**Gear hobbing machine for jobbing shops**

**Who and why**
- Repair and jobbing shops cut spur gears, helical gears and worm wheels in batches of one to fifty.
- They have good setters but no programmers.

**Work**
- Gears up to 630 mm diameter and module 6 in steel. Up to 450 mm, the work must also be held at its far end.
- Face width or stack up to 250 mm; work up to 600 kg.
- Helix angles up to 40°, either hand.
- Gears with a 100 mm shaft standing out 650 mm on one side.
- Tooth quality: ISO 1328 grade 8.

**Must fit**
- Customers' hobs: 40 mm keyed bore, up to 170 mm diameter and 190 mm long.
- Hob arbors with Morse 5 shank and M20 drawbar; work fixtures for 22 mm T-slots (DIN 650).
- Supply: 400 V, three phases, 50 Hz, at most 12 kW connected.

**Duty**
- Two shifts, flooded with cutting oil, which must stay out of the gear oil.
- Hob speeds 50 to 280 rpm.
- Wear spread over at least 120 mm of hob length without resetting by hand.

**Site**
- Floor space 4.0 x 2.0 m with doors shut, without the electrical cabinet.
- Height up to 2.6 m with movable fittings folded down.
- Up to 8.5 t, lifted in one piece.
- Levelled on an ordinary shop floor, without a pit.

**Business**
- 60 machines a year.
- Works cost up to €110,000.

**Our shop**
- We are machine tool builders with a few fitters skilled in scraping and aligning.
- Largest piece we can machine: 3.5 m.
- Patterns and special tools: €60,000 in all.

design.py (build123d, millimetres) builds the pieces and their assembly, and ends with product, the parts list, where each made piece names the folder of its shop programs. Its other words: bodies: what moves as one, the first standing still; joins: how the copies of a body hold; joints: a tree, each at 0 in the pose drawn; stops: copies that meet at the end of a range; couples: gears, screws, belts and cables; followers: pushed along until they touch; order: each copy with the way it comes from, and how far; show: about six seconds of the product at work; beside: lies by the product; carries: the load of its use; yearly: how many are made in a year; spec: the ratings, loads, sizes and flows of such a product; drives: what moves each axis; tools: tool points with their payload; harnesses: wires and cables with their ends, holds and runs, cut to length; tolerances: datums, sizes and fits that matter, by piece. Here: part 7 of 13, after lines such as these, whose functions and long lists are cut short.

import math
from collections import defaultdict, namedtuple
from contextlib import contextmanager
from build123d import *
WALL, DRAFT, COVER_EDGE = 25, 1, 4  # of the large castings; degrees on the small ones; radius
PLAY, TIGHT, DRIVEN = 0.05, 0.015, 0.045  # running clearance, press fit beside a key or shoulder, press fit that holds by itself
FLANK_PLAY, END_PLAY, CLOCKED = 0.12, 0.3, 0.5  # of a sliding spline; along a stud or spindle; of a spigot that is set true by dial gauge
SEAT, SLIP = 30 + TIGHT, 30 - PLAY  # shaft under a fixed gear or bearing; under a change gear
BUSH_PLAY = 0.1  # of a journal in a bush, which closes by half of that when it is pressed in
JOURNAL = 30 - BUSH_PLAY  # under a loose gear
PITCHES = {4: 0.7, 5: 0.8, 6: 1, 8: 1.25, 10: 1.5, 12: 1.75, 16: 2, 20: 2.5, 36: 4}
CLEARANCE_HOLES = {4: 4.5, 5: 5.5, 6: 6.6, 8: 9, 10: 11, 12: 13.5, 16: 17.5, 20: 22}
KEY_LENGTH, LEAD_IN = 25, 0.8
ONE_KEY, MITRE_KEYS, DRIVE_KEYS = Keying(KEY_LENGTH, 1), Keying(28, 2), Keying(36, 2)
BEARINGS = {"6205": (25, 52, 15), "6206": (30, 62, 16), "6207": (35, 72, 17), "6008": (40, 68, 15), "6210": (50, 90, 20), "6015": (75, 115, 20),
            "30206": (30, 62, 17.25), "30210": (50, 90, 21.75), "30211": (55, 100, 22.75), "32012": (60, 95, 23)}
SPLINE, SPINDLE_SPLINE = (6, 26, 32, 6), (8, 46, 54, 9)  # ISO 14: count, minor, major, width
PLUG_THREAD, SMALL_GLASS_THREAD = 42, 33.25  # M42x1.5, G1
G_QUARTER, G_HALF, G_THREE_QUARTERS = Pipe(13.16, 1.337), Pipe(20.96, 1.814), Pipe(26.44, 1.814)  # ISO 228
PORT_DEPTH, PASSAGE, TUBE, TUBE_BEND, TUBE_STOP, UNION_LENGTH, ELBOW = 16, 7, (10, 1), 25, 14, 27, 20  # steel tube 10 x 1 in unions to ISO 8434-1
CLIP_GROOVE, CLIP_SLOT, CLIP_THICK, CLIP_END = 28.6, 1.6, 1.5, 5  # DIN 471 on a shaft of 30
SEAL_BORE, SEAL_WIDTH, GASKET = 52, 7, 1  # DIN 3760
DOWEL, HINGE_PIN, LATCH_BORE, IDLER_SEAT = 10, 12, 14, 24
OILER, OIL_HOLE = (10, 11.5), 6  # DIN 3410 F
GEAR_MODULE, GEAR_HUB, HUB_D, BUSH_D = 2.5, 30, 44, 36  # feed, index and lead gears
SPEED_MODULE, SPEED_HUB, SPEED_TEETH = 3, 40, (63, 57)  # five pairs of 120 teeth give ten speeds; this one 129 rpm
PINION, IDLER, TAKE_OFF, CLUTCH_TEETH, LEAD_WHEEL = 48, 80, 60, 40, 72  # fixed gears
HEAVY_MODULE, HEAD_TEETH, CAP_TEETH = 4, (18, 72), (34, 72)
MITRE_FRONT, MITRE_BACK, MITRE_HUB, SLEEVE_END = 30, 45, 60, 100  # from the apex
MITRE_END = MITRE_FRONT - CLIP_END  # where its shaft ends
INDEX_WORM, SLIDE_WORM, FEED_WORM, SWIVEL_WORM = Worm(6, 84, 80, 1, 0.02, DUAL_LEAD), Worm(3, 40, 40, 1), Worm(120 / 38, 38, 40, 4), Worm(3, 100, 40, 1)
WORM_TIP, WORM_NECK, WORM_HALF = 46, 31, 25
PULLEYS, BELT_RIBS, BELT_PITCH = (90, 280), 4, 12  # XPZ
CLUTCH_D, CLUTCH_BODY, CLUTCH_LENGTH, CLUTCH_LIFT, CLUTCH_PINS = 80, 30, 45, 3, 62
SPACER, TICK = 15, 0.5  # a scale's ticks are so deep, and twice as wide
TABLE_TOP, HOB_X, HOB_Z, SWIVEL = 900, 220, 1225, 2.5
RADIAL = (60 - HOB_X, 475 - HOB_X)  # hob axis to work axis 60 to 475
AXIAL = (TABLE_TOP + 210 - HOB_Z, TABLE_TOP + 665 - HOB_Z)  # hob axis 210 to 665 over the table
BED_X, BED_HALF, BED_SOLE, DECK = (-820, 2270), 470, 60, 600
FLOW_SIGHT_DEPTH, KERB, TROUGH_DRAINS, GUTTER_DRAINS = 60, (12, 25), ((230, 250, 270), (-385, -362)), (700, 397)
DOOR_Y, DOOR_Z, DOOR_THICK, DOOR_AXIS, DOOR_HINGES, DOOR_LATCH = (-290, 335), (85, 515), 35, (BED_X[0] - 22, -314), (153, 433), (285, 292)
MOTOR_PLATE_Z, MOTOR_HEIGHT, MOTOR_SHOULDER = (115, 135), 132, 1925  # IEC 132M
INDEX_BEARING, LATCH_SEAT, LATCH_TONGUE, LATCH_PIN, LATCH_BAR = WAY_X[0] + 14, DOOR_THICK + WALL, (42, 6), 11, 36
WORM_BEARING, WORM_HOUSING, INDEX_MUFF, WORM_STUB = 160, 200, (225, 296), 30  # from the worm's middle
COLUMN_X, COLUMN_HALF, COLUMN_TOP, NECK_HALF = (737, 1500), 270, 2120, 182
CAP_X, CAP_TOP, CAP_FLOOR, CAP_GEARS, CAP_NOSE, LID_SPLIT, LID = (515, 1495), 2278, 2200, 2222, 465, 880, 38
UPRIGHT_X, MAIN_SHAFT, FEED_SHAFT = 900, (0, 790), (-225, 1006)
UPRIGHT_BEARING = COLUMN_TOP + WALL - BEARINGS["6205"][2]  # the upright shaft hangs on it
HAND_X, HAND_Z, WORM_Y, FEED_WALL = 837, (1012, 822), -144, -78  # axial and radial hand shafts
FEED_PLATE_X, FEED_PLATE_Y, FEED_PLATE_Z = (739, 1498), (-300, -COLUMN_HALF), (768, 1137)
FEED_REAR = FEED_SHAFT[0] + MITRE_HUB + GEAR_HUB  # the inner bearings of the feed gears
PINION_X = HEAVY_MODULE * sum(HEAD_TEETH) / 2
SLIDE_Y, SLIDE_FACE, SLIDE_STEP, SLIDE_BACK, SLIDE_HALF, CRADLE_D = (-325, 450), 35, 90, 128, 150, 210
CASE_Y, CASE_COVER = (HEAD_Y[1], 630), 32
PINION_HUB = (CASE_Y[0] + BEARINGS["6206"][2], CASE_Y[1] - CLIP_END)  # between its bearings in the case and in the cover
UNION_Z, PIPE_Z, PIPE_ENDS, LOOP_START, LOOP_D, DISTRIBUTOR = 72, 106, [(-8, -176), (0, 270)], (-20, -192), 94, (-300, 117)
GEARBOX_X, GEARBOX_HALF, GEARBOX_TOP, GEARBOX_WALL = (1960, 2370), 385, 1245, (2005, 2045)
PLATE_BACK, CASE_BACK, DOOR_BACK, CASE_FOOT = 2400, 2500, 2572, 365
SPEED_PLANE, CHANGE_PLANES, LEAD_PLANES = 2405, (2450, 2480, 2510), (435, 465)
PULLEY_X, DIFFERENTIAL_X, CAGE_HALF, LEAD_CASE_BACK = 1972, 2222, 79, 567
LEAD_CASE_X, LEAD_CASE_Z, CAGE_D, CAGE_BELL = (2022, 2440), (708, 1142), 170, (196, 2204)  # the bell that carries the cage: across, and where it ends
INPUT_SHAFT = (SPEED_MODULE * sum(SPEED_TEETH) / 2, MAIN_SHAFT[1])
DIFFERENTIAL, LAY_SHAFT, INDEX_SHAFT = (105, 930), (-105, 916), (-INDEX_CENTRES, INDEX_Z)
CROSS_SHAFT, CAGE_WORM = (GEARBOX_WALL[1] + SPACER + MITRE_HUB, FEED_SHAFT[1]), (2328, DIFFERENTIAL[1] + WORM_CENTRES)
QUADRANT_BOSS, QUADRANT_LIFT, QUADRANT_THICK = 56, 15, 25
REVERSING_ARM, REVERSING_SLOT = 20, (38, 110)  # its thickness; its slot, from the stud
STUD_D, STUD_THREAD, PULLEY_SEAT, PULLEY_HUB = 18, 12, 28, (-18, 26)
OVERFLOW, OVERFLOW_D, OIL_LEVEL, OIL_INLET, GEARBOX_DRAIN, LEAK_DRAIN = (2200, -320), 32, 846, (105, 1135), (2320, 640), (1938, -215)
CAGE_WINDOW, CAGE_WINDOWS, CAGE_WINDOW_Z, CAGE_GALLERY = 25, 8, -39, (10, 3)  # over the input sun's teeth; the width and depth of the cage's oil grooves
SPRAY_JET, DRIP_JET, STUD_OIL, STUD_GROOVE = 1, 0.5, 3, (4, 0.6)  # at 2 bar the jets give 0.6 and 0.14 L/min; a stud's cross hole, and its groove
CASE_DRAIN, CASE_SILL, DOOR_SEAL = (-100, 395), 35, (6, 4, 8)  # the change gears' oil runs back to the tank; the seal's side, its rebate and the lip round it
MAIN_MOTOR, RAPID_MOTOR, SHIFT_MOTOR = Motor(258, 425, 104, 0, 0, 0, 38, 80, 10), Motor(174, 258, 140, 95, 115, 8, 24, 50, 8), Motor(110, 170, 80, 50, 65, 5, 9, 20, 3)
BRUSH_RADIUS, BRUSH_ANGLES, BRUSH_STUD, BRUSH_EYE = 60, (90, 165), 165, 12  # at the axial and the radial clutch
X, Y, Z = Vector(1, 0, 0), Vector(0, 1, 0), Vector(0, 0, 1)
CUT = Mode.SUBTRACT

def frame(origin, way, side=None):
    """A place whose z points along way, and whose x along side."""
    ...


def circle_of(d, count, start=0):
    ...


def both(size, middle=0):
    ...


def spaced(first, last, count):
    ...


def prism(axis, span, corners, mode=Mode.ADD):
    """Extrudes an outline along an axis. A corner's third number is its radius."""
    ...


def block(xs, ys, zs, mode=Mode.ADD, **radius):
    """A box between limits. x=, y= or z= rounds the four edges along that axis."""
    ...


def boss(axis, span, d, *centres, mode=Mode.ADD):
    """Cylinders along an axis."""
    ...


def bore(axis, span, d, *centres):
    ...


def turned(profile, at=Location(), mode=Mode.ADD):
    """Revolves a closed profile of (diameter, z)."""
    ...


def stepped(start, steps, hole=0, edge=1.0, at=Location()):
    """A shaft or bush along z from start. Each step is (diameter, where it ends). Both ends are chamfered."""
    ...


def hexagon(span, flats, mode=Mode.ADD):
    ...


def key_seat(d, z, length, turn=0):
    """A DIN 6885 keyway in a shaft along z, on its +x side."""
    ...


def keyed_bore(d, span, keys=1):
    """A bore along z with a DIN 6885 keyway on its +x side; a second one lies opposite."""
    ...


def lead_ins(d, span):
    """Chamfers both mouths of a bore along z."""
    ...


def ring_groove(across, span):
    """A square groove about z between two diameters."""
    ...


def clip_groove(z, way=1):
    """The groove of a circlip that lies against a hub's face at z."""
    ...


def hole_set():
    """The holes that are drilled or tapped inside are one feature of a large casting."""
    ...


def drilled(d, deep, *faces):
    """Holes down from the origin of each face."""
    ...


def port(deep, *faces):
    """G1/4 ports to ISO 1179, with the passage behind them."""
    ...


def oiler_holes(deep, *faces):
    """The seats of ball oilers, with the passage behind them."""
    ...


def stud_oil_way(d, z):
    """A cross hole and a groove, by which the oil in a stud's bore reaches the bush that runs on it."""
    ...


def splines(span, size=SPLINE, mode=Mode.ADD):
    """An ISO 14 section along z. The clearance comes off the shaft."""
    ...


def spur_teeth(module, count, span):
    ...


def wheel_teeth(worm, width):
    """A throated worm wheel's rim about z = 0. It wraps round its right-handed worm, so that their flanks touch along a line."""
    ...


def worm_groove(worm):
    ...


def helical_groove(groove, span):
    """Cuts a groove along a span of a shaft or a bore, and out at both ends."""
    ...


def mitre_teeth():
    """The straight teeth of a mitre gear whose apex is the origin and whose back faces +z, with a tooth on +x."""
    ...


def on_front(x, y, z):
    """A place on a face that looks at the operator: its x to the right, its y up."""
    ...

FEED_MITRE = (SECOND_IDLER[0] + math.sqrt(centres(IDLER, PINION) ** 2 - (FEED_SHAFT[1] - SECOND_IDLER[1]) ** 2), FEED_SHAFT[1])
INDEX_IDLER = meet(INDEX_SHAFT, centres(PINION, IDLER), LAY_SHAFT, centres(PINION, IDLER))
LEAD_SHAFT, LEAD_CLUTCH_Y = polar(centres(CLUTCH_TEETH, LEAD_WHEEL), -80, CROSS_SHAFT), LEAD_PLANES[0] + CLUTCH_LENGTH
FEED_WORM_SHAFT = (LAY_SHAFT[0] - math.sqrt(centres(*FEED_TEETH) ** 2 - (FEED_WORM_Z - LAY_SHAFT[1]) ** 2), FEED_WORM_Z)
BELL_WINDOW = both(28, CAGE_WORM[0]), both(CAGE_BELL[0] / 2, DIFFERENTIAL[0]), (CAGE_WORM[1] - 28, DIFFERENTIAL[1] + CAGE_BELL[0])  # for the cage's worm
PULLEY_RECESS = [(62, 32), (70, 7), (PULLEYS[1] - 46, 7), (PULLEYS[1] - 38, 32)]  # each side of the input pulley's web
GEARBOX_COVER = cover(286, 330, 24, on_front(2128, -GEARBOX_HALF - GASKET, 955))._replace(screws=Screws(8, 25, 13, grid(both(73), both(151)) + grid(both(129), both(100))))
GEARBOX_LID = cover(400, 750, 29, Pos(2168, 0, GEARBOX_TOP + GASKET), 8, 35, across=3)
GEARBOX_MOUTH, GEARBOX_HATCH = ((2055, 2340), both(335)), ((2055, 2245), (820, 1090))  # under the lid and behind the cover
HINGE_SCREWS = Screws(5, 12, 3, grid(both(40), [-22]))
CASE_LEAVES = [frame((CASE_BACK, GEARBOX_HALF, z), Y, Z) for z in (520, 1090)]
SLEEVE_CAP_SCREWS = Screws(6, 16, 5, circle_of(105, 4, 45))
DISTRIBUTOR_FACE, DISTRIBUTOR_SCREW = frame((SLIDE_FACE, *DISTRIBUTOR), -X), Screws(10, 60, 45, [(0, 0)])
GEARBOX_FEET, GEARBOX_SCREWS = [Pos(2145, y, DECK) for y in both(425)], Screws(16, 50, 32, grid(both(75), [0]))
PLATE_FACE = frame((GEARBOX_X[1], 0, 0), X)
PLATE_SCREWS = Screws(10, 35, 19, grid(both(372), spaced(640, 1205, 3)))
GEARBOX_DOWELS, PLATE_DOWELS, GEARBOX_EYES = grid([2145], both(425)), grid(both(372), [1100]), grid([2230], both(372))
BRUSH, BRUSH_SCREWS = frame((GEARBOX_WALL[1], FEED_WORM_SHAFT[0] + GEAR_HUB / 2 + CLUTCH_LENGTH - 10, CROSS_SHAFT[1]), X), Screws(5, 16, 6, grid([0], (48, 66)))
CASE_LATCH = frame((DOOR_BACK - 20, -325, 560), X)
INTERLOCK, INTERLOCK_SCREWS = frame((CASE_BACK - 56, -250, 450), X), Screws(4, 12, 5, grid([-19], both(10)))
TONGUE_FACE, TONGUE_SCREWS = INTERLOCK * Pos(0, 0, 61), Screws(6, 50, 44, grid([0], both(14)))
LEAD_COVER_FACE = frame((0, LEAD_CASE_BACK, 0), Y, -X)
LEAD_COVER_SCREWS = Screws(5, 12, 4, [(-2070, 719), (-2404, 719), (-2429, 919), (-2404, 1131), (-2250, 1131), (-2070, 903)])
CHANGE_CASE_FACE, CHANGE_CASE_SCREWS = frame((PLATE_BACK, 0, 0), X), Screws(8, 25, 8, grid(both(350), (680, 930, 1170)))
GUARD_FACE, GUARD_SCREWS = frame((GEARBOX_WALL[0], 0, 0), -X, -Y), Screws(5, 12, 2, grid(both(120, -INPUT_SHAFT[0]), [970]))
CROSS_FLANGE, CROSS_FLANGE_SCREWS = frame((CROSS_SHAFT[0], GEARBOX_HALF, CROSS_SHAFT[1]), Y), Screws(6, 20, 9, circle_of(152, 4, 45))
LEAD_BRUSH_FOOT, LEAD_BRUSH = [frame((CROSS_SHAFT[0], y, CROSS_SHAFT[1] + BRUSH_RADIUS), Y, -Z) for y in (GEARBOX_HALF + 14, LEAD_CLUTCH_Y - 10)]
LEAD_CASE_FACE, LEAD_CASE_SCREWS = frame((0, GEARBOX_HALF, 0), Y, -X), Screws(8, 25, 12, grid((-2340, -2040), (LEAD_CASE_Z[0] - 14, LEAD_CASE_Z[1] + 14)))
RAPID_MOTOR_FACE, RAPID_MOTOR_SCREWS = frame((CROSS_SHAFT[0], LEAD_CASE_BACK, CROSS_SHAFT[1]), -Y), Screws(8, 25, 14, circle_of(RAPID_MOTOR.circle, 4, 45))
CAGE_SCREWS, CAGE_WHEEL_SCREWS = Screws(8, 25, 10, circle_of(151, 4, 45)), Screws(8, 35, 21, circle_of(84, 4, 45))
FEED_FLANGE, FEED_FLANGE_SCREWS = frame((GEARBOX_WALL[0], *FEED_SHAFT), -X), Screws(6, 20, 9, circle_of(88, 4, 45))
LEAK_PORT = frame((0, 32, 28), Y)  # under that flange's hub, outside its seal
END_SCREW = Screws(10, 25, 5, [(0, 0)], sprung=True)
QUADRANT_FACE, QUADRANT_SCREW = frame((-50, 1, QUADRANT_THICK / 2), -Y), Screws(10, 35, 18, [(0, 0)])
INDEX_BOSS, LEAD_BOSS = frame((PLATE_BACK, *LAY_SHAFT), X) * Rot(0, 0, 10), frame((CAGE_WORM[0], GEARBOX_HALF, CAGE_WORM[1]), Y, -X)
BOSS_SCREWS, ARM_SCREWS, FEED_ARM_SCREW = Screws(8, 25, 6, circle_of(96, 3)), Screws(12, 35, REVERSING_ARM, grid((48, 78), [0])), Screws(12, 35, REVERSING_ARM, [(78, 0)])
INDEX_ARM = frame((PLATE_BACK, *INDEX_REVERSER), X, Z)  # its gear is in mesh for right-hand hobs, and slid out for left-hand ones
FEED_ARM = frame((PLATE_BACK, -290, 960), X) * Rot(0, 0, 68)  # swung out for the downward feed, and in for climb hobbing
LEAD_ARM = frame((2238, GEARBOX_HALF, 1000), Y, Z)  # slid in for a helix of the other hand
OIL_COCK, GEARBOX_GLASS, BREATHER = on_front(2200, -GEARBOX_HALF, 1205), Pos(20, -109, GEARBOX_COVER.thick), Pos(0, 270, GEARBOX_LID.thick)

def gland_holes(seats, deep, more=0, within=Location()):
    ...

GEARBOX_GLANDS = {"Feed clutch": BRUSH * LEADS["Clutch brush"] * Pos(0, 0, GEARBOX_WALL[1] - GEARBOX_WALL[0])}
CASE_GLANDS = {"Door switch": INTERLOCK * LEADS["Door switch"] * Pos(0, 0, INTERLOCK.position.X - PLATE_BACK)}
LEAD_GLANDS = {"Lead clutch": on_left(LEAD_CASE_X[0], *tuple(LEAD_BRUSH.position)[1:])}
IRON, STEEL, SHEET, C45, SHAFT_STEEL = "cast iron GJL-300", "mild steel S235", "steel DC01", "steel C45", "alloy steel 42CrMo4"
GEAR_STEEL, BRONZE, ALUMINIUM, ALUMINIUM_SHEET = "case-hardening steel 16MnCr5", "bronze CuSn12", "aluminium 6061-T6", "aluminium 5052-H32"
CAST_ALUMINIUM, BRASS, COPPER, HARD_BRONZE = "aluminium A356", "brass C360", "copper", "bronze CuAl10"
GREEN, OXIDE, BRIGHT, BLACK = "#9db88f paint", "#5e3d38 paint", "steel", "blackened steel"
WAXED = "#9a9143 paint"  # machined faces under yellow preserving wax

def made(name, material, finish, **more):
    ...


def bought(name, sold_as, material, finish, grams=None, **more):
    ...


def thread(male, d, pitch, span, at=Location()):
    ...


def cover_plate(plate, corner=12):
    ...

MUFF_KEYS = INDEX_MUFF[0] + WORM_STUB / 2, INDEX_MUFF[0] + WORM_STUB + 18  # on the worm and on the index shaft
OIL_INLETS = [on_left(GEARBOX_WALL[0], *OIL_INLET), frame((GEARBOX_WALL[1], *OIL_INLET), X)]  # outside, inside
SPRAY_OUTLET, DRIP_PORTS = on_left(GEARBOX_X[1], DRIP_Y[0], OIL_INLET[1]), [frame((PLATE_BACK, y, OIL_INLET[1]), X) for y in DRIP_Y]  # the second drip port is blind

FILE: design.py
@bought("Oil distributor", "oil metering valve with reservoir and filling nipple, banjo form, 6 mm outlet", STEEL, "#55524e paint", 380)
def make_oil_distributor():
    outlet = SLIDE_FACE - LOOP_START[0] - 10
    with BuildPart() as valve:
        stepped(0, [(28, 30), (45, DISTRIBUTOR_SCREW.grip + DISTRIBUTOR_SCREW.d)], edge=2)
        DISTRIBUTOR_SCREW.clear()
        bore("x", (12, 23), 6, (0, outlet))
    return valve.part


# ---------------------------------------------------------------- Gearbox
REAR_SHAFTS = [INPUT_SHAFT, MAIN_SHAFT, DIFFERENTIAL, LAY_SHAFT, FEED_WORM_SHAFT]
CROSS_MITRE_Y = FEED_SHAFT[0] - MITRE_HUB


@made("Gearbox housing", IRON, GREEN)
def make_gearbox_housing():
    (left, right), (recess, wall), inside = GEARBOX_X, GEARBOX_WALL, GEARBOX_HALF - WALL
    with BuildPart() as housing:
        prism("z", (DECK, GEARBOX_TOP), [(left, -GEARBOX_HALF, 14), (right, -GEARBOX_HALF), (right, GEARBOX_HALF), (left, GEARBOX_HALF, 14)])
        block((left - 10, BED_X[1]), both(455), (DECK, DECK + 50), z=14)
        prism("x", (left - 10, recess), [(-320, DECK), (inside, DECK), (inside, 1228, 30), (-320, 1228, 30)], CUT)
        prism("x", (left, recess), [(-321, 940), (-290, 975, 30), (-290, 1085, 30), (-321, 1120)])
        block((2045, 2275), (-GEARBOX_HALF, 14 - GEARBOX_HALF), (DECK + 52, 770), CUT, y=14)
        block((wall, right), both(inside), (DECK + WALL, GEARBOX_TOP - WALL), CUT, x=2)
        block(*GEARBOX_MOUTH, (GEARBOX_TOP - WALL, GEARBOX_TOP), CUT, z=30)
        block(GEARBOX_HATCH[0], (-GEARBOX_HALF, -inside), GEARBOX_HATCH[1], CUT, y=20)
        block((wall, CROSS_SHAFT[0] + 45), (CROSS_MITRE_Y - 32, CROSS_MITRE_Y), both(45, CROSS_SHAFT[1]))
        bore("y", (CROSS_MITRE_Y - 32, CROSS_MITRE_Y), 54, CROSS_SHAFT)
        bore("y", (CROSS_MITRE_Y - 16, CROSS_MITRE_Y), 62, CROSS_SHAFT)
        bore("y", (inside, GEARBOX_HALF), 135, CROSS_SHAFT)
        boss("y", (inside - 22, inside), 40, LEAD_SHAFT)
        bore("y", (GEARBOX_HALF - 36, GEARBOX_HALF), STUD_THREAD, LEAD_SHAFT)
        bore("y", (GEARBOX_HALF - 10, GEARBOX_HALF), STUD_THREAD + 0.5, LEAD_SHAFT)
        boss("y", (inside - 5, inside), 82, CAGE_WORM)
        bore("y", (inside - 5, GEARBOX_HALF), 72, CAGE_WORM)
        bore("y", (-inside - 15, -inside), 52, CAGE_WORM)
        bore("y", (-inside - 17, -inside), 44, CAGE_WORM)
        bore("x", GEARBOX_WALL, SEAL_BORE, INPUT_SHAFT, MAIN_SHAFT, INDEX_SHAFT)
        bore("x", GEARBOX_WALL, 62, FEED_SHAFT)
        for rows, shafts in ((2, (INPUT_SHAFT, DIFFERENTIAL, INDEX_SHAFT)), (1, (LAY_SHAFT, FEED_WORM_SHAFT))):
            bore("x", (wall - 16 * rows, wall), 62, *shafts)
            bore("x", (wall - 16 * rows - 2, wall), SEAL_BORE, *shafts)
        bore("x", (wall - 17, wall), 72, MAIN_SHAFT)
        bore("x", (wall - 28, wall), IDLER_SEAT, INDEX_IDLER)
        bore("y", (-GEARBOX_HALF, -inside), 20, (OIL_COCK.position.X, OIL_COCK.position.Z))
        bore("y", (inside, GEARBOX_HALF), G_HALF.d, GEARBOX_DRAIN)
        port(wall - recess, *OIL_INLETS)
        bore("z", (DECK, DECK + WALL), OVERFLOW_D - 2, OVERFLOW)
        bore("z", (GEARBOX_TOP - 28, GEARBOX_TOP), 12, *GEARBOX_EYES)  # for eye bolts
        bore("z", (DECK, DECK + 50), DOWEL, *GEARBOX_DOWELS)
        bore("x", (right - 24, right), DOWEL, *PLATE_DOWELS)
        with hole_set():
            BRUSH_SCREWS.tap(BRUSH)
            gland_holes(GEARBOX_GLANDS, 14)
            drilled(8, wall - recess, BRUSH)
            GEARBOX_SCREWS.clear(*GEARBOX_FEET)
            for plate in (GEARBOX_COVER, GEARBOX_LID):
                plate.screws.tap(plate.at)
            PLATE_SCREWS.tap(PLATE_FACE)
            GUARD_SCREWS.tap(GUARD_FACE)
            FEED_FLANGE_SCREWS.tap(FEED_FLANGE)
            CROSS_FLANGE_SCREWS.tap(CROSS_FLANGE)
            LEAD_CASE_SCREWS.tap(LEAD_CASE_FACE)
            BOSS_SCREWS.tap(LEAD_BOSS)
            ARM_SCREWS.tap(LEAD_ARM)
    return housing.part


@made("Gearbox cover", IRON, GREEN)
def make_gearbox_cover():
    with BuildPart() as plate:
        cover_plate(GEARBOX_COVER, 16)
        bore("z", (0, GEARBOX_COVER.thick), SMALL_GLASS_THREAD, tuple(GEARBOX_GLASS.position)[:2])
    return plate.part


@made("Gearbox lid", IRON, OXIDE)
def make_gearbox_lid():
    with BuildPart() as plate:
        cover_plate(GEARBOX_LID, 16)
        block(both(GEARBOX_LID.wide / 2 - 30), both(GEARBOX_LID.high / 2 - 35), (0, 16), CUT, z=30)
        drilled(G_HALF.d, GEARBOX_LID.thick, BREATHER)
    return plate.part


def gasket(plate, room):
    """Lies under a cover, round an opening that is given from the datum."""
    middle = plate.at.position
    block(both(plate.wide / 2), both(plate.high / 2), (-GASKET, 0), z=16)
    block([x - middle.X for x in room[0]], both((room[1][1] - room[1][0]) / 2), (-GASKET, 0), CUT, z=20)
    bore("z", (-GASKET, 0), CLEARANCE_HOLES[plate.screws.d], *plate.screws.points)


@made("Lid gasket", "rubber NBR", "black rubber")
def make_lid_gasket():
    with BuildPart() as sheet:
        gasket(GEARBOX_LID, GEARBOX_MOUTH)
    return sheet.part


@made("Cover gasket", "rubber NBR", "black rubber")
def make_cover_gasket():
    with BuildPart() as sheet:
        gasket(GEARBOX_COVER, GEARBOX_HATCH)
    return sheet.part


@made("Overflow pipe", STEEL, BLACK)
def make_overflow_pipe():  # one holds the gearbox's oil at the sight glass, one leads the change gears' oil to the tank
    with BuildPart() as pipe:
        stepped(0, [(OVERFLOW_D - 2 + 3 * TIGHT, WALL - 1), (OVERFLOW_D, OIL_LEVEL - DECK - 1)], OVERFLOW_D - 8, 0.5)
    return pipe.part


@made("Bearing plate", IRON, GREEN)
def make_bearing_plate():  # bedded on sealing compound
    span, (bell, mouth), (y, z) = (GEARBOX_X[1], PLATE_BACK), CAGE_BELL, DIFFERENTIAL
    with BuildPart() as plate:
        block(span, both(GEARBOX_HALF), (DECK, GEARBOX_TOP))
        boss("x", (mouth, span[0]), bell, DIFFERENTIAL)
        bore("x", (mouth, span[0]), CAGE_D, DIFFERENTIAL)
        block(*BELL_WINDOW, CUT, y=12)
        bore("z", (z, z + bell / 2), 12, (DIFFERENTIAL_X, y))  # a jet fills the cage's gallery through this
        drilled(G_QUARTER.d, PORT_DEPTH, SPRAY_OUTLET)
        drilled(10, span[1] - span[0] - PORT_DEPTH, *DRIP_PORTS)  # M10x1
        bore("x", span, SEAL_BORE, *REAR_SHAFTS)
        bore("x", span, DOWEL, *PLATE_DOWELS)
        bore("x", (span[0], span[0] + 17), 72, *REAR_SHAFTS)
        bore("x", span, 72, LAY_SHAFT)
        PLATE_SCREWS.clear(PLATE_FACE)
        CHANGE_CASE_SCREWS.tap(CHANGE_CASE_FACE)
        BOSS_SCREWS.tap(INDEX_BOSS)
        ARM_SCREWS.tap(INDEX_ARM)
        FEED_ARM_SCREW.tap(FEED_ARM)
    return plate.part


CASE_Z = (CASE_FOOT, GEARBOX_TOP + GASKET + GEARBOX_LID.thick)


def case_ring(span, inset, mode=Mode.ADD):
    """The outline of the change gear case, so much smaller all round."""
    block(span, both(GEARBOX_HALF - inset), (CASE_Z[0] + inset, CASE_Z[1] - inset), mode, x=22 - inset)


@bought("Door seal", "self-adhesive NBR sponge rubber strip 6 x 6, closed cells", "foam", "black rubber", 25)
def make_door_seal():  # drawn as the shut door squeezes it, by a third
    side, rebate, lip = DOOR_SEAL
    with BuildPart() as strip:
        for inset, mode in ((lip, Mode.ADD), (lip + side, CUT)):
            case_ring((CASE_BACK - rebate, CASE_BACK), inset, mode)
    return strip.part

@made("Change gear case", IRON, GREEN)
def make_change_gear_case():  # bedded on sealing compound
    floor = PLATE_BACK + CHANGE_CASE_SCREWS.grip
    with BuildPart() as case:
        block((PLATE_BACK, CASE_BACK), both(GEARBOX_HALF), CASE_Z, x=16)
        block((floor, CASE_BACK), both(GEARBOX_HALF - 14), (CASE_Z[0] + 14, CASE_Z[1] - 14), CUT, x=10)
        block((PLATE_BACK, floor), both(325), (DECK + 50, GEARBOX_TOP - 25), CUT, x=30)
        block((CASE_BACK - 12, CASE_BACK), both(GEARBOX_HALF - 14), (CASE_Z[0] + 10, CASE_Z[0] + CASE_SILL))  # the sill
        case_ring((CASE_BACK - DOOR_SEAL[1], CASE_BACK), DOOR_SEAL[2], CUT)
        block((floor, PLATE_BACK + WALL), both(24, CASE_DRAIN[0]), (CASE_Z[0] + 2, CASE_DRAIN[1] + 24), x=10)
        bore("x", (PLATE_BACK, PLATE_BACK + WALL), OVERFLOW_D - 2, CASE_DRAIN)
        _, y, z = CASE_LATCH.position
        block((CASE_LATCH.position.X - LATCH_SEAT, CASE_BACK), (14 - GEARBOX_HALF, y - 26), both(25, z))
        x, y, z = INTERLOCK.position
        block((floor, x), (y - 40, y + 2), both(18, z), x=6)
        INTERLOCK_SCREWS.tap(INTERLOCK)
        gland_holes(CASE_GLANDS, CHANGE_CASE_SCREWS.grip)
        CHANGE_CASE_SCREWS.clear(CHANGE_CASE_FACE)
        HINGE_SCREWS.tap(*CASE_LEAVES)
    return case.part


@made("Change gear door", CAST_ALUMINIUM, GREEN)
def make_change_gear_door():
    with BuildPart() as door:
        block((CASE_BACK, DOOR_BACK), both(GEARBOX_HALF), CASE_Z, x=16)
        fillet(door.edges().group_by(Axis.X)[-1], 12)
        block((CASE_BACK, DOOR_BACK - 8), both(GEARBOX_HALF - 13), (CASE_Z[0] + CASE_SILL, CASE_Z[1] - 13), CUT, x=10)
        block((CASE_BACK, DOOR_BACK - 8), both(GEARBOX_HALF - 13), (CASE_Z[0] + 13, CASE_Z[0] + CASE_SILL - 8), CUT, x=6)  # the ledge above sheds oil over the sill
        x, y, z = CASE_LATCH.position
        boss("x", (x - 8, DOOR_BACK - 4), 88, (y, z))
        boss("x", (x - DOOR_THICK, x), 32, (y, z))
        bore("x", (x, DOOR_BACK), 72, (y, z))
        drilled(LATCH_BORE, DOOR_THICK, CASE_LATCH)
        x, y, z = TONGUE_FACE.position
        block((x, DOOR_BACK - 4), both(9, y), both(23, z), x=6)
        TONGUE_SCREWS.clear(TONGUE_FACE, over=30)
        HINGE_SCREWS.tap(*[leaf * Rot(0, 0, 180) for leaf in CASE_LEAVES])
    return door.part


def lead_hatch(inset=0):
    """The outline of the cover over the lead gears, which leaves the rapid motor's corner free. A gear of 80 teeth passes the hatch under it."""
    (left, step, right), (low, waist, top) = (2036 + inset, 2215 + inset, LEAD_CASE_X[1] - 2 - inset), (LEAD_CASE_Z[0] + 2 + inset, 912 - inset, LEAD_CASE_Z[1] - 2 - inset)
    return [(*corner, 28) for corner in ((left, low), (right, low), (right, top), (step, top), (step, waist), (left, waist))]


@made("Lead gear cover", STEEL, GREEN)
def make_lead_gear_cover():
    with BuildPart() as plate:
        prism("z", (0, LEAD_COVER_SCREWS.grip), [(-x, z, r) for x, z, r in lead_hatch()])
        LEAD_COVER_SCREWS.clear()
    return plate.part


@made("Lead gear case", IRON, GREEN)
def make_lead_gear_case():
    (left, right), (low, top) = LEAD_CASE_X, LEAD_CASE_Z
    with BuildPart() as case:
        block((left, PLATE_BACK), (GEARBOX_HALF, GEARBOX_HALF + LEAD_CASE_SCREWS.grip), (low - 28, top + 28), y=12)
        block(LEAD_CASE_X, (GEARBOX_HALF, LEAD_CASE_BACK), LEAD_CASE_Z, y=30)
        block((left + 9, right - 8), (GEARBOX_HALF, LEAD_CASE_BACK - RAPID_MOTOR_SCREWS.grip), (low + 10, top - 10), CUT, y=22)
        bore("y", (GEARBOX_HALF, LEAD_CASE_BACK), RAPID_MOTOR.spigot, CROSS_SHAFT)
        LEAD_CASE_SCREWS.clear(LEAD_CASE_FACE)
        RAPID_MOTOR_SCREWS.clear(RAPID_MOTOR_FACE)
        prism("y", (LEAD_CASE_BACK - RAPID_MOTOR_SCREWS.grip, LEAD_CASE_BACK), lead_hatch(18), CUT)
        LEAD_COVER_SCREWS.tap(LEAD_COVER_FACE)
        gland_holes(LEAD_GLANDS, 9)
    return case.part


@made("Belt guard", SHEET, GREEN)
def make_belt_guard():  # closed all round down to the bed's kerb; one side passes between the belt and the main shaft
    wall, front, foot, top, (near, far) = GEARBOX_WALL[0], PULLEY_X - 42, DECK + KERB[1] + 1, INPUT_SHAFT[1] + 158, both(156, INPUT_SHAFT[0])
    with BuildPart() as guard:
        prism("z", (foot, top - 6), [(wall - 2, near), (front, near, 4), (front, far, 4), (wall - 2, far),
                                     (wall - 2, far - 2), (front + 2, far - 2, 2), (front + 2, near + 2, 2), (wall - 2, near + 2)])
        prism("y", (near + 6, far - 6), [(wall, top + 40), (wall, top - 2, 4), (front + 2, top - 2, 2), (front + 2, foot), (front, foot), (front, top, 4), (wall - 2, top, 2), (wall - 2, top + 40)])
        GUARD_SCREWS.clear(GUARD_FACE)
    return guard.part


@made("Feed shaft flange", C45, WAXED)
def make_feed_shaft_flange():
    with BuildPart() as flange:
        stepped(-8, [(62 - PLAY, 0), (110, 16), (64, 40)], 41, 2)
        bore("z", (-8, 2), SEAL_BORE)
        drilled(10, 14, LEAK_PORT)
        FEED_FLANGE_SCREWS.clear()
    return flange.part


@made("Cross shaft flange", IRON, GREEN, threads=[thread(False, 10, PITCHES[10], (0, -21), CROSS_FLANGE.inverse() * LEAD_BRUSH_FOOT)])
def make_cross_shaft_flange():
    with BuildPart() as flange:
        stepped(-WALL, [(135 - PLAY, 0), (170, 14)], SEAL_BORE)
        bore("z", (-WALL, 17 - WALL), 72)
        CROSS_FLANGE_SCREWS.clear()
        drilled(10, 24, CROSS_FLANGE.inverse() * LEAD_BRUSH_FOOT)
    return flange.part


def sleeve_cap():
    stepped(0, [(120, 10)])
    bore("z", (0, 2), 80)
    SLEEVE_CAP_SCREWS.clear()


@made("Sleeve cap", C45, BLACK)
def make_sleeve_cap():
    with BuildPart() as cap:
        sleeve_cap()
        bore("z", (0, 10), 40)
    return cap.part


@made("Blind cap", C45, BLACK)
def make_blind_cap():
    with BuildPart() as cap:
        sleeve_cap()
    return cap.part


@made("Differential cage", IRON, OXIDE)
def make_differential_cage():  # one groove leads the oil to the windows over the mitres, the other to the planets' pins
    with BuildPart() as cage:
        stepped(-CAGE_HALF, [(CAGE_D - BUSH_PLAY, MITRE_HUB)], 54, 2)
        bore("z", both(MITRE_HUB), 132)
        bore("z", (-MITRE_HUB - 16, 0), 62)
        bore("x", both(90), BUSH_D)
        for z in (CAGE_WINDOW_Z, 0):
            ring_groove((CAGE_D - 2 * CAGE_GALLERY[1], CAGE_D), both(CAGE_GALLERY[0] / 2, z))
        drilled(CAGE_WINDOW, WALL, *[Rot(0, 0, 360 * (k + 0.5) / CAGE_WINDOWS) * frame((CAGE_D / 2, 0, CAGE_WINDOW_Z), X) for k in range(CAGE_WINDOWS)])
        CAGE_SCREWS.tap(Pos(0, 0, MITRE_HUB))
    return cage.part


@made("Cage cover", C45, BLACK)
def make_cage_cover():
    seat = CAGE_WORM[0] - DIFFERENTIAL_X - GEAR_HUB / 2
    with BuildPart() as lid:
        stepped(MITRE_HUB, [(CAGE_D - BUSH_PLAY, CAGE_HALF), (104, seat), (60 - PLAY, seat + 20)], 48)
        bore("z", (MITRE_HUB, MITRE_HUB + 16), 62)
        CAGE_SCREWS.clear(Pos(0, 0, MITRE_HUB))
        CAGE_WHEEL_SCREWS.tap(Pos(0, 0, seat))
    return lid.part


@made("Planet pin", GEAR_STEEL, BRIGHT)
def make_planet_pin():
    with BuildPart() as pin:
        stepped(MITRE_FRONT, [(JOURNAL, MITRE_HUB + 0.1), (BUSH_D + DRIVEN, top := CAGE_D / 2 - CAGE_GALLERY[1] - 2)])
        bore("z", (MITRE_BACK - STUD_OIL, top), OIL_HOLE)
        stud_oil_way(30, MITRE_BACK)
    return pin.part


@made("Quadrant boss", C45, BLACK)
def make_quadrant_boss():
    with BuildPart() as sleeve:
        stepped(-13, [(72 + TIGHT, 0), (116, BOSS_SCREWS.grip), (80, QUADRANT_LIFT), (QUADRANT_BOSS, QUADRANT_LIFT + QUADRANT_THICK)], 38)
        bore("z", (-13, -11), 60)
        bore("z", (-13, -3), SEAL_BORE)
        BOSS_SCREWS.clear()
    return sleeve.part


QUADRANT_LUG, QUADRANT_SLIT = 60, 2


def quadrant_blank():
    with BuildSketch() as outline:
        Circle(40)
        with Locations((102.5, 0)):
            RectangleRounded(205, 48, 20)
        with Locations((-QUADRANT_LUG / 2, 1)):
            Rectangle(QUADRANT_LUG, 36)
        fillet([corner for corner in outline.vertices() if math.hypot(corner.X, corner.Y) < 41 and corner.X > 0], 12)
        fillet([corner for corner in outline.vertices() if math.hypot(corner.X, corner.Y) < 41 and corner.X < 0], 6)
        with Locations((140, 0)):
            SlotOverall(100, STUD_THREAD + 0.5, mode=CUT)
    extrude(outline.sketch, QUADRANT_THICK)


@made("Quadrant", STEEL, BLACK)
def make_quadrant():
    with BuildPart() as arm:
        quadrant_blank()
        bore("z", (0, QUADRANT_THICK), QUADRANT_BOSS)
        block((-QUADRANT_LUG, 0), both(QUADRANT_SLIT / 2), (0, QUADRANT_THICK), CUT)
        QUADRANT_SCREW.tap(QUADRANT_FACE)
        QUADRANT_SCREW.clear(QUADRANT_FACE)
    return arm.part


STUD_END, STUD_TOP = -QUADRANT_LIFT - QUADRANT_THICK - 9, 2 * GEAR_HUB + 15


@made("Quadrant stud", GEAR_STEEL, BRIGHT, threads=[thread(True, STUD_THREAD, PITCHES[STUD_THREAD], (STUD_END, STUD_END + 20))])
def make_quadrant_stud():
    with BuildPart() as stud:
        stepped(STUD_END, [(STUD_THREAD, 0), (STUD_D - PLAY, 2 * GEAR_HUB + END_PLAY), (40, 2 * GEAR_HUB + 5)])
        hexagon((2 * GEAR_HUB + 5, STUD_TOP), 24)
        oiler_holes(STUD_TOP - GEAR_HUB + STUD_OIL, Pos(0, 0, STUD_TOP))
        stud_oil_way(STUD_D, GEAR_HUB)
    return stud.part


@made("Stud collar", C45, BLACK)
def make_stud_collar():
    with BuildPart() as collar:
        stepped(-10, [(HUB_D, 0)], STUD_THREAD + 0.5)
    return collar.part


@made("Stud sleeve", BRONZE, "bronze")
def make_stud_sleeve():
    with BuildPart() as sleeve:
        stepped(0, [(SLIP, 2 * GEAR_HUB)], STUD_D)
        for middle in both(GEAR_HUB / 2, GEAR_HUB):
            key_seat(30, middle, KEY_LENGTH)
    return sleeve.part


@made("Idler stud", GEAR_STEEL, BRIGHT)
def make_idler_stud():
    with BuildPart() as stud:
        stepped(-25, [(IDLER_SEAT + DRIVEN, 0), (JOURNAL, GEAR_HUB + END_PLAY), (42, GEAR_HUB + 4)])
    return stud.part


@made("Reversing arm", STEEL, BLACK)
def make_reversing_arm():
    with BuildPart() as arm:
        block((-HUB_D / 2, REVERSING_SLOT[1] + 18), both(HUB_D / 2), (0, REVERSING_ARM), z=18)
        bore("z", (0, REVERSING_ARM), IDLER_SEAT)
        with BuildSketch(), Locations((sum(REVERSING_SLOT) / 2, 0)):
            SlotCenterToCenter(REVERSING_SLOT[1] - REVERSING_SLOT[0], ARM_SCREWS.d + 0.5)
        extrude(amount=REVERSING_ARM, mode=CUT)
    return arm.part


def reversing_stud(plane):
    """It carries a loose gear in this plane of the change gears."""
    high = plane - PLATE_BACK
    with BuildPart() as stud:
        stepped(1, [(IDLER_SEAT + DRIVEN, REVERSING_ARM), (40, high), (JOURNAL, top := high + GEAR_HUB + END_PLAY + CLIP_END)])
        clip_groove(high + GEAR_HUB + END_PLAY)
        oiler_holes(top - high - GEAR_HUB / 2 + STUD_OIL, Pos(0, 0, top))
        stud_oil_way(30, high + GEAR_HUB / 2)
    return stud.part


@made("Reversing stud", GEAR_STEEL, BRIGHT)
def make_reversing_stud():
    return reversing_stud(CHANGE_PLANES[0])


@made("Feed reversing stud", GEAR_STEEL, BRIGHT)
def make_feed_reversing_stud():
    return reversing_stud(CHANGE_PLANES[2])


def plain_ring(d, hole, long):
    with BuildPart() as ring:
        stepped(0, [(d, long)], hole, 0.5)
    return ring.part


@made("Gear bush", BRONZE, "bronze")
def make_gear_bush():
    return plain_ring(BUSH_D + DRIVEN, 30, GEAR_HUB)


@made("Hub spacer", C45, BLACK)
def make_hub_spacer():
    with BuildPart() as ring:
        stepped(0, [(HUB_D, SPACER)], 30.1, 0.5)
    return ring.part


@made("Distance tube", C45, BLACK)
def make_distance_tube():  # the feed wheel runs on its neck
    wheel = FEED_WORM_SHAFT[0] - GEAR_HUB / 2 - CROSS_MITRE_Y - GEAR_HUB
    with BuildPart() as sleeve:
        stepped(0, [(HUB_D, wheel - 0.1), (BUSH_D - PLAY, wheel + GEAR_HUB + 0.1)], 30, 0.5)
    return sleeve.part


@made("End washer", C45, BLACK)
def make_end_washer():
    return plain_ring(42, CLEARANCE_HOLES[10], END_SCREW.grip)


def pulley(pitch_d):
    """A rim for four XPZ ribs about z = 0."""
    ribs = spaced(*both(BELT_PITCH * (BELT_RIBS - 1) / 2), BELT_RIBS)
    grooves = [(pitch_d + 2 * r, at + side) for at in ribs for r, side in ((2, -4.85), (-9, -1.48), (-9, 1.48), (2, 4.85))]
    turned([(0, ribs[0] - 8), (pitch_d + 4, ribs[0] - 8), *grooves, (pitch_d + 4, ribs[-1] + 8), (0, ribs[-1] + 8)])


@made("Motor pulley", IRON, BLACK)
def make_motor_pulley():
    with BuildPart() as wheel:
        pulley(PULLEYS[0])
        boss("z", (MOTOR_SHOULDER + 3 - PULLEY_X, 0), 70)
        keyed_bore(MAIN_MOTOR.shaft, both(50))
        bore("y", (0, 35), 8, (0, -36))
    return wheel.part


def pulley_recesses():
    with BuildPart(mode=Mode.PRIVATE) as recesses:
        turned(PULLEY_RECESS)
        fillet(recesses.edges().filter_by(GeomType.CIRCLE).group_by(Axis.Z)[0], 5)
        mirror(about=Plane.XY)
    return recesses.part


@made("Input pulley", IRON, BLACK)
def make_input_pulley():
    with BuildPart() as wheel:
        pulley(PULLEYS[1])
        add(pulley_recesses(), mode=CUT)
        bore("z", both(7), 50, *circle_of(150, 5))
        bore("z", (-26, PULLEY_HUB[0]), 80)
        keyed_bore(PULLEY_SEAT, both(50), DRIVE_KEYS.count)
    return wheel.part


# ---------------------------------------------------------------- Gears
def spur_gear(module, teeth, hub=GEAR_HUB, hole=30, keys=1, pins=False):
    with BuildPart() as gear:
        spur_teeth(module, teeth, (3, hub - 3))
        gear_hub((0, hub), hole, keys, pins)
    return gear.part


def gear_hub(span, hole, keys, pins=False):
    """A hub with a keyed or plain bore. A loose gear carries its clutch's armature on three pins."""
    boss("z", span, HUB_D + hole - 30 if keys else HUB_D)
    keyed_bore(hole, span, keys) if keys else bore("z", span, hole)
    lead_ins(hole, span)
    if pins:
        bore("z", span, 6, *circle_of(CLUTCH_PINS, 3, 60))


@made("Gear 48", GEAR_STEEL, BRIGHT)
def make_gear_48():
    return spur_gear(GEAR_MODULE, 48)


@made("Gear 60", GEAR_STEEL, BRIGHT)
def make_gear_60():
    return spur_gear(GEAR_MODULE, 60)


@made("Gear 70", GEAR_STEEL, BRIGHT)
def make_gear_70():
    return spur_gear(GEAR_MODULE, 70)


@made("Gear 72", GEAR_STEEL, BRIGHT)
def make_gear_72():
    return spur_gear(GEAR_MODULE, 72)


@made("Gear 80", GEAR_STEEL, BRIGHT)
def make_gear_80():
    return spur_gear(GEAR_MODULE, 80)


@made("Take off gear", GEAR_STEEL, BRIGHT)
def make_take_off_gear():
    return spur_gear(GEAR_MODULE, TAKE_OFF, hole=35)


@made("Idler gear", GEAR_STEEL, BRIGHT)
def make_idler_gear():
    return spur_gear(GEAR_MODULE, IDLER, hole=BUSH_D, keys=0)


@made("Reversing gear", GEAR_STEEL, BRIGHT)
def make_reversing_gear():
    return spur_gear(GEAR_MODULE, PINION, hole=BUSH_D, keys=0)


@made("Clutch gear", SHAFT_STEEL, BRIGHT)
def make_clutch_gear():
    return spur_gear(GEAR_MODULE, CLUTCH_TEETH, hole=BUSH_D, keys=0, pins=True)


@made("Speed gear 63", GEAR_STEEL, BRIGHT)
def make_speed_gear_63():
    return spur_gear(SPEED_MODULE, SPEED_TEETH[0], SPEED_HUB, keys=DRIVE_KEYS.count)


@made("Speed gear 57", GEAR_STEEL, BRIGHT)
def make_speed_gear_57():
    return spur_gear(SPEED_MODULE, SPEED_TEETH[1], SPEED_HUB, keys=DRIVE_KEYS.count)


@made("Cap gear", GEAR_STEEL, BRIGHT)
def make_cap_gear():
    return spur_gear(HEAVY_MODULE, CAP_TEETH[0])


@made("Cap idler gear", GEAR_STEEL, BRIGHT)
def make_cap_idler_gear():
    return spur_gear(HEAVY_MODULE, CAP_TEETH[1], hole=BUSH_D, keys=0)


@made("Hob pinion", GEAR_STEEL, BRIGHT)
def make_hob_pinion():
    return spur_gear(HEAVY_MODULE, HEAD_TEETH[0], PINION_HUB[1] - PINION_HUB[0], keys=DRIVE_KEYS.count)


def mitre_gear(keys):
    with BuildPart() as gear:
        mitre_teeth()
        gear_hub((MITRE_FRONT, MITRE_HUB), 30 if keys else BUSH_D, keys)
    return gear.part


@made("Mitre gear", GEAR_STEEL, BRIGHT)
def make_mitre_gear():  # its hub's back is ground to set the pair's backlash; the hob's drive uses both keyways, the lighter drives one
    return mitre_gear(keys=MITRE_KEYS.count)


@made("Planet gear", GEAR_STEEL, BRIGHT)
def make_planet_gear():
    return mitre_gear(keys=0)


@made("Sleeve mitre gear", GEAR_STEEL, BRIGHT)
def make_sleeve_mitre_gear():
    with BuildPart() as gear:
        mitre_teeth()
        stepped(MITRE_BACK - 1, [(60, MITRE_HUB), (50 + TIGHT, SLEEVE_END)])
        splines((MITRE_FRONT, SLEEVE_END), mode=CUT)
    return gear.part


@made("Worm wheel", BRONZE, "bronze")
def make_worm_wheel():
    with BuildPart() as wheel:
        wheel_teeth(SLIDE_WORM, GEAR_HUB - 6)
        gear_hub(both(GEAR_HUB / 2), 30, 1)
    return wheel.part


@made("Feed wheel", BRONZE, "bronze")
def make_feed_wheel():
    with BuildPart() as wheel:
        wheel_teeth(FEED_WORM, GEAR_HUB - 6)
        gear_hub(both(GEAR_HUB / 2), BUSH_D, 0, True)
    return wheel.part


@made("Cage wheel", BRONZE, "bronze")
def make_cage_wheel():
    with BuildPart() as wheel:
        wheel_teeth(SLIDE_WORM, GEAR_HUB - 6)
        boss("z", both(GEAR_HUB / 2), 104)
        bore("z", both(GEAR_HUB / 2), 60)
        CAGE_WHEEL_SCREWS.clear(Pos(0, 0, -GEAR_HUB / 2))
    return wheel.part


def shaft(start, steps, keys=(), spline=None, worm=None, end_screw=False, start_screw=False, clips=()):
    """A turned shaft. Each key is (seat, middle) and, unless it is one short key, its keying; a spline is (from, to); a worm is cut about z = 0.

    clips: -1 at its start, 1 at the end of its last gear seat.
    """
    with BuildPart() as turned_shaft:
        stepped(start, steps)
        if spline:
            splines(spline)
        for seat, middle, *keying in keys:
            long, count = keying or ONE_KEY
            for k in range(count):
                key_seat(seat, middle, long, 180 * k)
        if end_screw:
            END_SCREW.tap(Pos(0, 0, steps[-1][1]))
        if start_screw:
            END_SCREW.tap(frame((0, 0, start), -Z))
        for way in clips:
            clip_groove((start if way < 0 else dict(steps)[SEAT]) - way * CLIP_END, way)
        if worm:
            helical_groove(worm_groove(worm), both(WORM_HALF))
    return turned_shaft.part


def from_middle(middle, steps):
    return [(d, z - middle) for d, z in steps]


FRONT, REAR, HALF_HUB, CORE = GEARBOX_WALL[1], GEARBOX_X[1], GEAR_HUB / 2, SPLINE[1] - 2
WORM_BLANK = [(WORM_NECK, -WORM_HALF), (WORM_TIP, WORM_HALF)]
SPEED_END = [(42, REAR), (35 + TIGHT, SPEED_PLANE), (SLIP, SPEED_PLANE + SPEED_HUB - 0.5)]
SPEED_KEY = (30, SPEED_PLANE + SPEED_HUB / 2, *DRIVE_KEYS)
MAIN_SPLINES, FEED_SPLINES = (UPRIGHT_X + RADIAL[0] + 40, 1320), (round(FEED_MITRE[0] + RADIAL[0] + 34), GEARBOX_WALL[0] - 42)


@made("Input shaft", SHAFT_STEEL, BRIGHT)
def make_input_shaft():
    start, shoulder = [PULLEY_X + z for z in PULLEY_HUB]
    steps = [(PULLEY_SEAT + TIGHT, shoulder), (SEAT, FRONT), *SPEED_END]
    return shaft(start + 0.5, steps, [(PULLEY_SEAT, (start + shoulder) / 2, *DRIVE_KEYS), SPEED_KEY], end_screw=True, start_screw=True)


@made("Main spline shaft", SHAFT_STEEL, BRIGHT)
def make_main_spline_shaft():
    tip, root = MAIN_SPLINES
    return shaft(tip, [(CORE, root), (33, GEARBOX_WALL[0] - 5), (35 + TIGHT, FRONT + GEAR_HUB), *SPEED_END], [(35, FRONT + HALF_HUB), SPEED_KEY], MAIN_SPLINES, end_screw=True)


UPRIGHT_SPLINES, UPRIGHT_TOP = (HOB_Z + AXIAL[0] - 70, UPRIGHT_BEARING), COLUMN_TOP + WALL


@made("Upright spline shaft", SHAFT_STEEL, BRIGHT, threads=[thread(True, 20, PITCHES[20], (UPRIGHT_TOP + 2, UPRIGHT_TOP + 24))])
def make_upright_spline_shaft():
    apex = MAIN_SHAFT[1]
    steps = [(SEAT, apex + MITRE_HUB + 16), (38, UPRIGHT_SPLINES[0]), (CORE, UPRIGHT_BEARING), (25 + TIGHT, UPRIGHT_TOP - 2), (20, UPRIGHT_TOP + 24)]
    return shaft(apex + MITRE_END, steps, [(30, apex + MITRE_BACK, *MITRE_KEYS)], UPRIGHT_SPLINES, clips=[-1])


@made("Swivel shaft", SHAFT_STEEL, BRIGHT)
def make_swivel_shaft():
    near, far = HOB_X + PINION_X, UPRIGHT_X
    steps = [(SEAT, near + MITRE_HUB + 16), (38, far - MITRE_HUB - 16), (SEAT, far - MITRE_END)]
    return shaft(near + MITRE_END, steps, [(30, near + MITRE_BACK, *MITRE_KEYS), (30, far - MITRE_BACK, *MITRE_KEYS)], clips=[-1, 1])


@made("Pinion shaft", SHAFT_STEEL, BRIGHT)
def make_pinion_shaft():
    middle = sum(PINION_HUB) / 2
    steps = [(SEAT, MITRE_HUB + 16), (37, CASE_Y[0] - 20), (38 - TIGHT, CASE_Y[0]), (SEAT, CASE_Y[1]), (25 + TIGHT, CASE_Y[1] + BEARINGS["6205"][2])]
    return shaft(MITRE_FRONT - 2, steps, [(30, MITRE_BACK, *MITRE_KEYS), (30, middle, *DRIVE_KEYS)], clips=[1])


@made("Sun input shaft", SHAFT_STEEL, BRIGHT)
def make_sun_input_shaft():
    apex = DIFFERENTIAL_X
    return shaft(FRONT - 32, [(SEAT, FRONT + GEAR_HUB), (38, apex - MITRE_HUB - 16), (SEAT, apex - MITRE_END)], [(30, FRONT + HALF_HUB), (30, apex - MITRE_BACK)], clips=[1])


@made("Sun output shaft", SHAFT_STEEL, BRIGHT)
def make_sun_output_shaft():
    apex, gear = DIFFERENTIAL_X, CHANGE_PLANES[0]
    steps = [(SEAT, apex + MITRE_HUB + 16), (42, REAR), (35 + TIGHT, gear), (SLIP, gear + GEAR_HUB - 0.5)]
    return shaft(apex + MITRE_END, steps, [(30, apex + MITRE_BACK), (30, gear + HALF_HUB)], end_screw=True, clips=[-1])


@made("Lay shaft", SHAFT_STEEL, BRIGHT)
def make_lay_shaft():
    steps = [(SEAT, FRONT + GEAR_HUB), (42, REAR), (35 + TIGHT, CHANGE_PLANES[1]), (SLIP, CHANGE_PLANES[2] + GEAR_HUB - 0.5)]
    return shaft(FRONT - 16, steps, [(30, at + HALF_HUB) for at in (FRONT, *CHANGE_PLANES[1:])], end_screw=True)


@made("Index shaft", SHAFT_STEEL, BRIGHT)
def make_index_shaft():
    steps = [(SLIP, INDEX_MUFF[1]), (40 + TIGHT, INDEX_BEARING + 22), (39, GEARBOX_WALL[0] - 5), (40, FRONT - 32), (SEAT, FRONT + GEAR_HUB + CLIP_END)]
    return shaft(INDEX_MUFF[0] + WORM_STUB + 2, steps, [(30, MUFF_KEYS[1]), (30, FRONT + HALF_HUB)], clips=[1])


@made("Feed worm shaft", GEAR_STEEL, BRIGHT)
def make_feed_worm_shaft():
    middle, gear = CROSS_SHAFT[0], CHANGE_PLANES[2]
    steps = from_middle(middle, [(WORM_NECK, middle + 75), (42, REAR), (35 + TIGHT, gear), (SLIP, gear + GEAR_HUB - 0.5)])
    return shaft(FRONT - 16 - middle, [(SEAT, FRONT - middle), *WORM_BLANK, *steps], [(30, gear + HALF_HUB - middle)], worm=FEED_WORM, end_screw=True)


@made("Cage worm shaft", GEAR_STEEL, BRIGHT)
def make_cage_worm_shaft():
    middle, gear, inside = DIFFERENTIAL[0], LEAD_PLANES[1], GEARBOX_HALF - WALL
    steps = from_middle(middle, [(WORM_NECK, middle + 75), (42, inside - 5), (35 + TIGHT, gear), (SLIP, gear + GEAR_HUB - 0.5)])
    return shaft(-inside - 15 - middle, [(25 + TIGHT, -inside - middle), *WORM_BLANK, *steps], [(30, gear + HALF_HUB - middle)], worm=SLIDE_WORM, end_screw=True)


FEED_CLUTCH_Y = FEED_WORM_SHAFT[0] + HALF_HUB + CLUTCH_LENGTH


@made("Cross shaft", SHAFT_STEEL, BRIGHT)
def make_cross_shaft():
    steps = [(SEAT, FEED_CLUTCH_Y), (36, 300), (42, GEARBOX_HALF - WALL), (35 + TIGHT, LEAD_PLANES[0] - GEAR_HUB - 0.1), (JOURNAL, LEAD_PLANES[0]), (SLIP, LEAD_CLUTCH_Y),
             (RAPID_MOTOR.shaft + TIGHT, LEAD_CLUTCH_Y + GEAR_HUB)]
    keys = [(30, CROSS_MITRE_Y + HALF_HUB), (30, FEED_CLUTCH_Y - HALF_HUB), (30, LEAD_CLUTCH_Y - HALF_HUB), (RAPID_MOTOR.shaft, LEAD_CLUTCH_Y + HALF_HUB)]
    return shaft(CROSS_MITRE_Y - 16, steps, keys)


@made("Feed spline shaft", SHAFT_STEEL, WAXED)
def make_feed_spline_shaft():
    tip, collar = FEED_SPLINES
    return shaft(tip, [(CORE, collar), (40, FRONT - 32), (SEAT, CROSS_SHAFT[0] - MITRE_END)], [(30, CROSS_SHAFT[0] - MITRE_BACK)], FEED_SPLINES, clips=[1])


@made("Feed mitre shaft", SHAFT_STEEL, BRIGHT)
def make_feed_mitre_shaft():
    return shaft(FEED_SHAFT[0] + MITRE_END, [(SEAT, FEED_REAR + 32)], [(30, FEED_SHAFT[0] + MITRE_BACK), (30, FEED_REAR - HALF_HUB)], clips=[-1])


@made("Feed idler shaft", SHAFT_STEEL, BRIGHT)
def make_feed_idler_shaft():
    front = FEED_PLATE_Y[1]
    return shaft(front - 16, [(SEAT, front + GEAR_HUB), (38, FEED_REAR - GEAR_HUB), (SEAT, FEED_REAR + 16)], [(30, front + HALF_HUB), (30, FEED_REAR - HALF_HUB)])


@made("Riser shaft", SHAFT_STEEL, BRIGHT)
def make_riser_shaft():
    wheel = HAND_Z[0]
    return shaft(wheel - HALF_HUB + 0.5, [(SEAT, wheel + HALF_HUB + SPACER + 16), (36, CAP_GEARS - 16), (SEAT, CAP_GEARS + GEAR_HUB - 0.5)], [(30, wheel), (30, CAP_GEARS + HALF_HUB)],
                 end_screw=True, start_screw=True)


HAND_BEARING = WORM_Y - FEED_PLATE_Y[1]  # along a hand shaft, from its worm
HAND_CLUTCH, HAND_DIAL = HAND_BEARING - GEAR_HUB - CLUTCH_LENGTH, WORM_Y - FEED_PLATE_Y[0] + 14.2
BRUSH_SEATS = [on_front(HAND_X, WORM_Y - HAND_CLUTCH - 10, z) * Rot(0, 0, angle + 180) * Pos(-BRUSH_RADIUS, 0) for z, angle in zip(HAND_Z, BRUSH_ANGLES)]
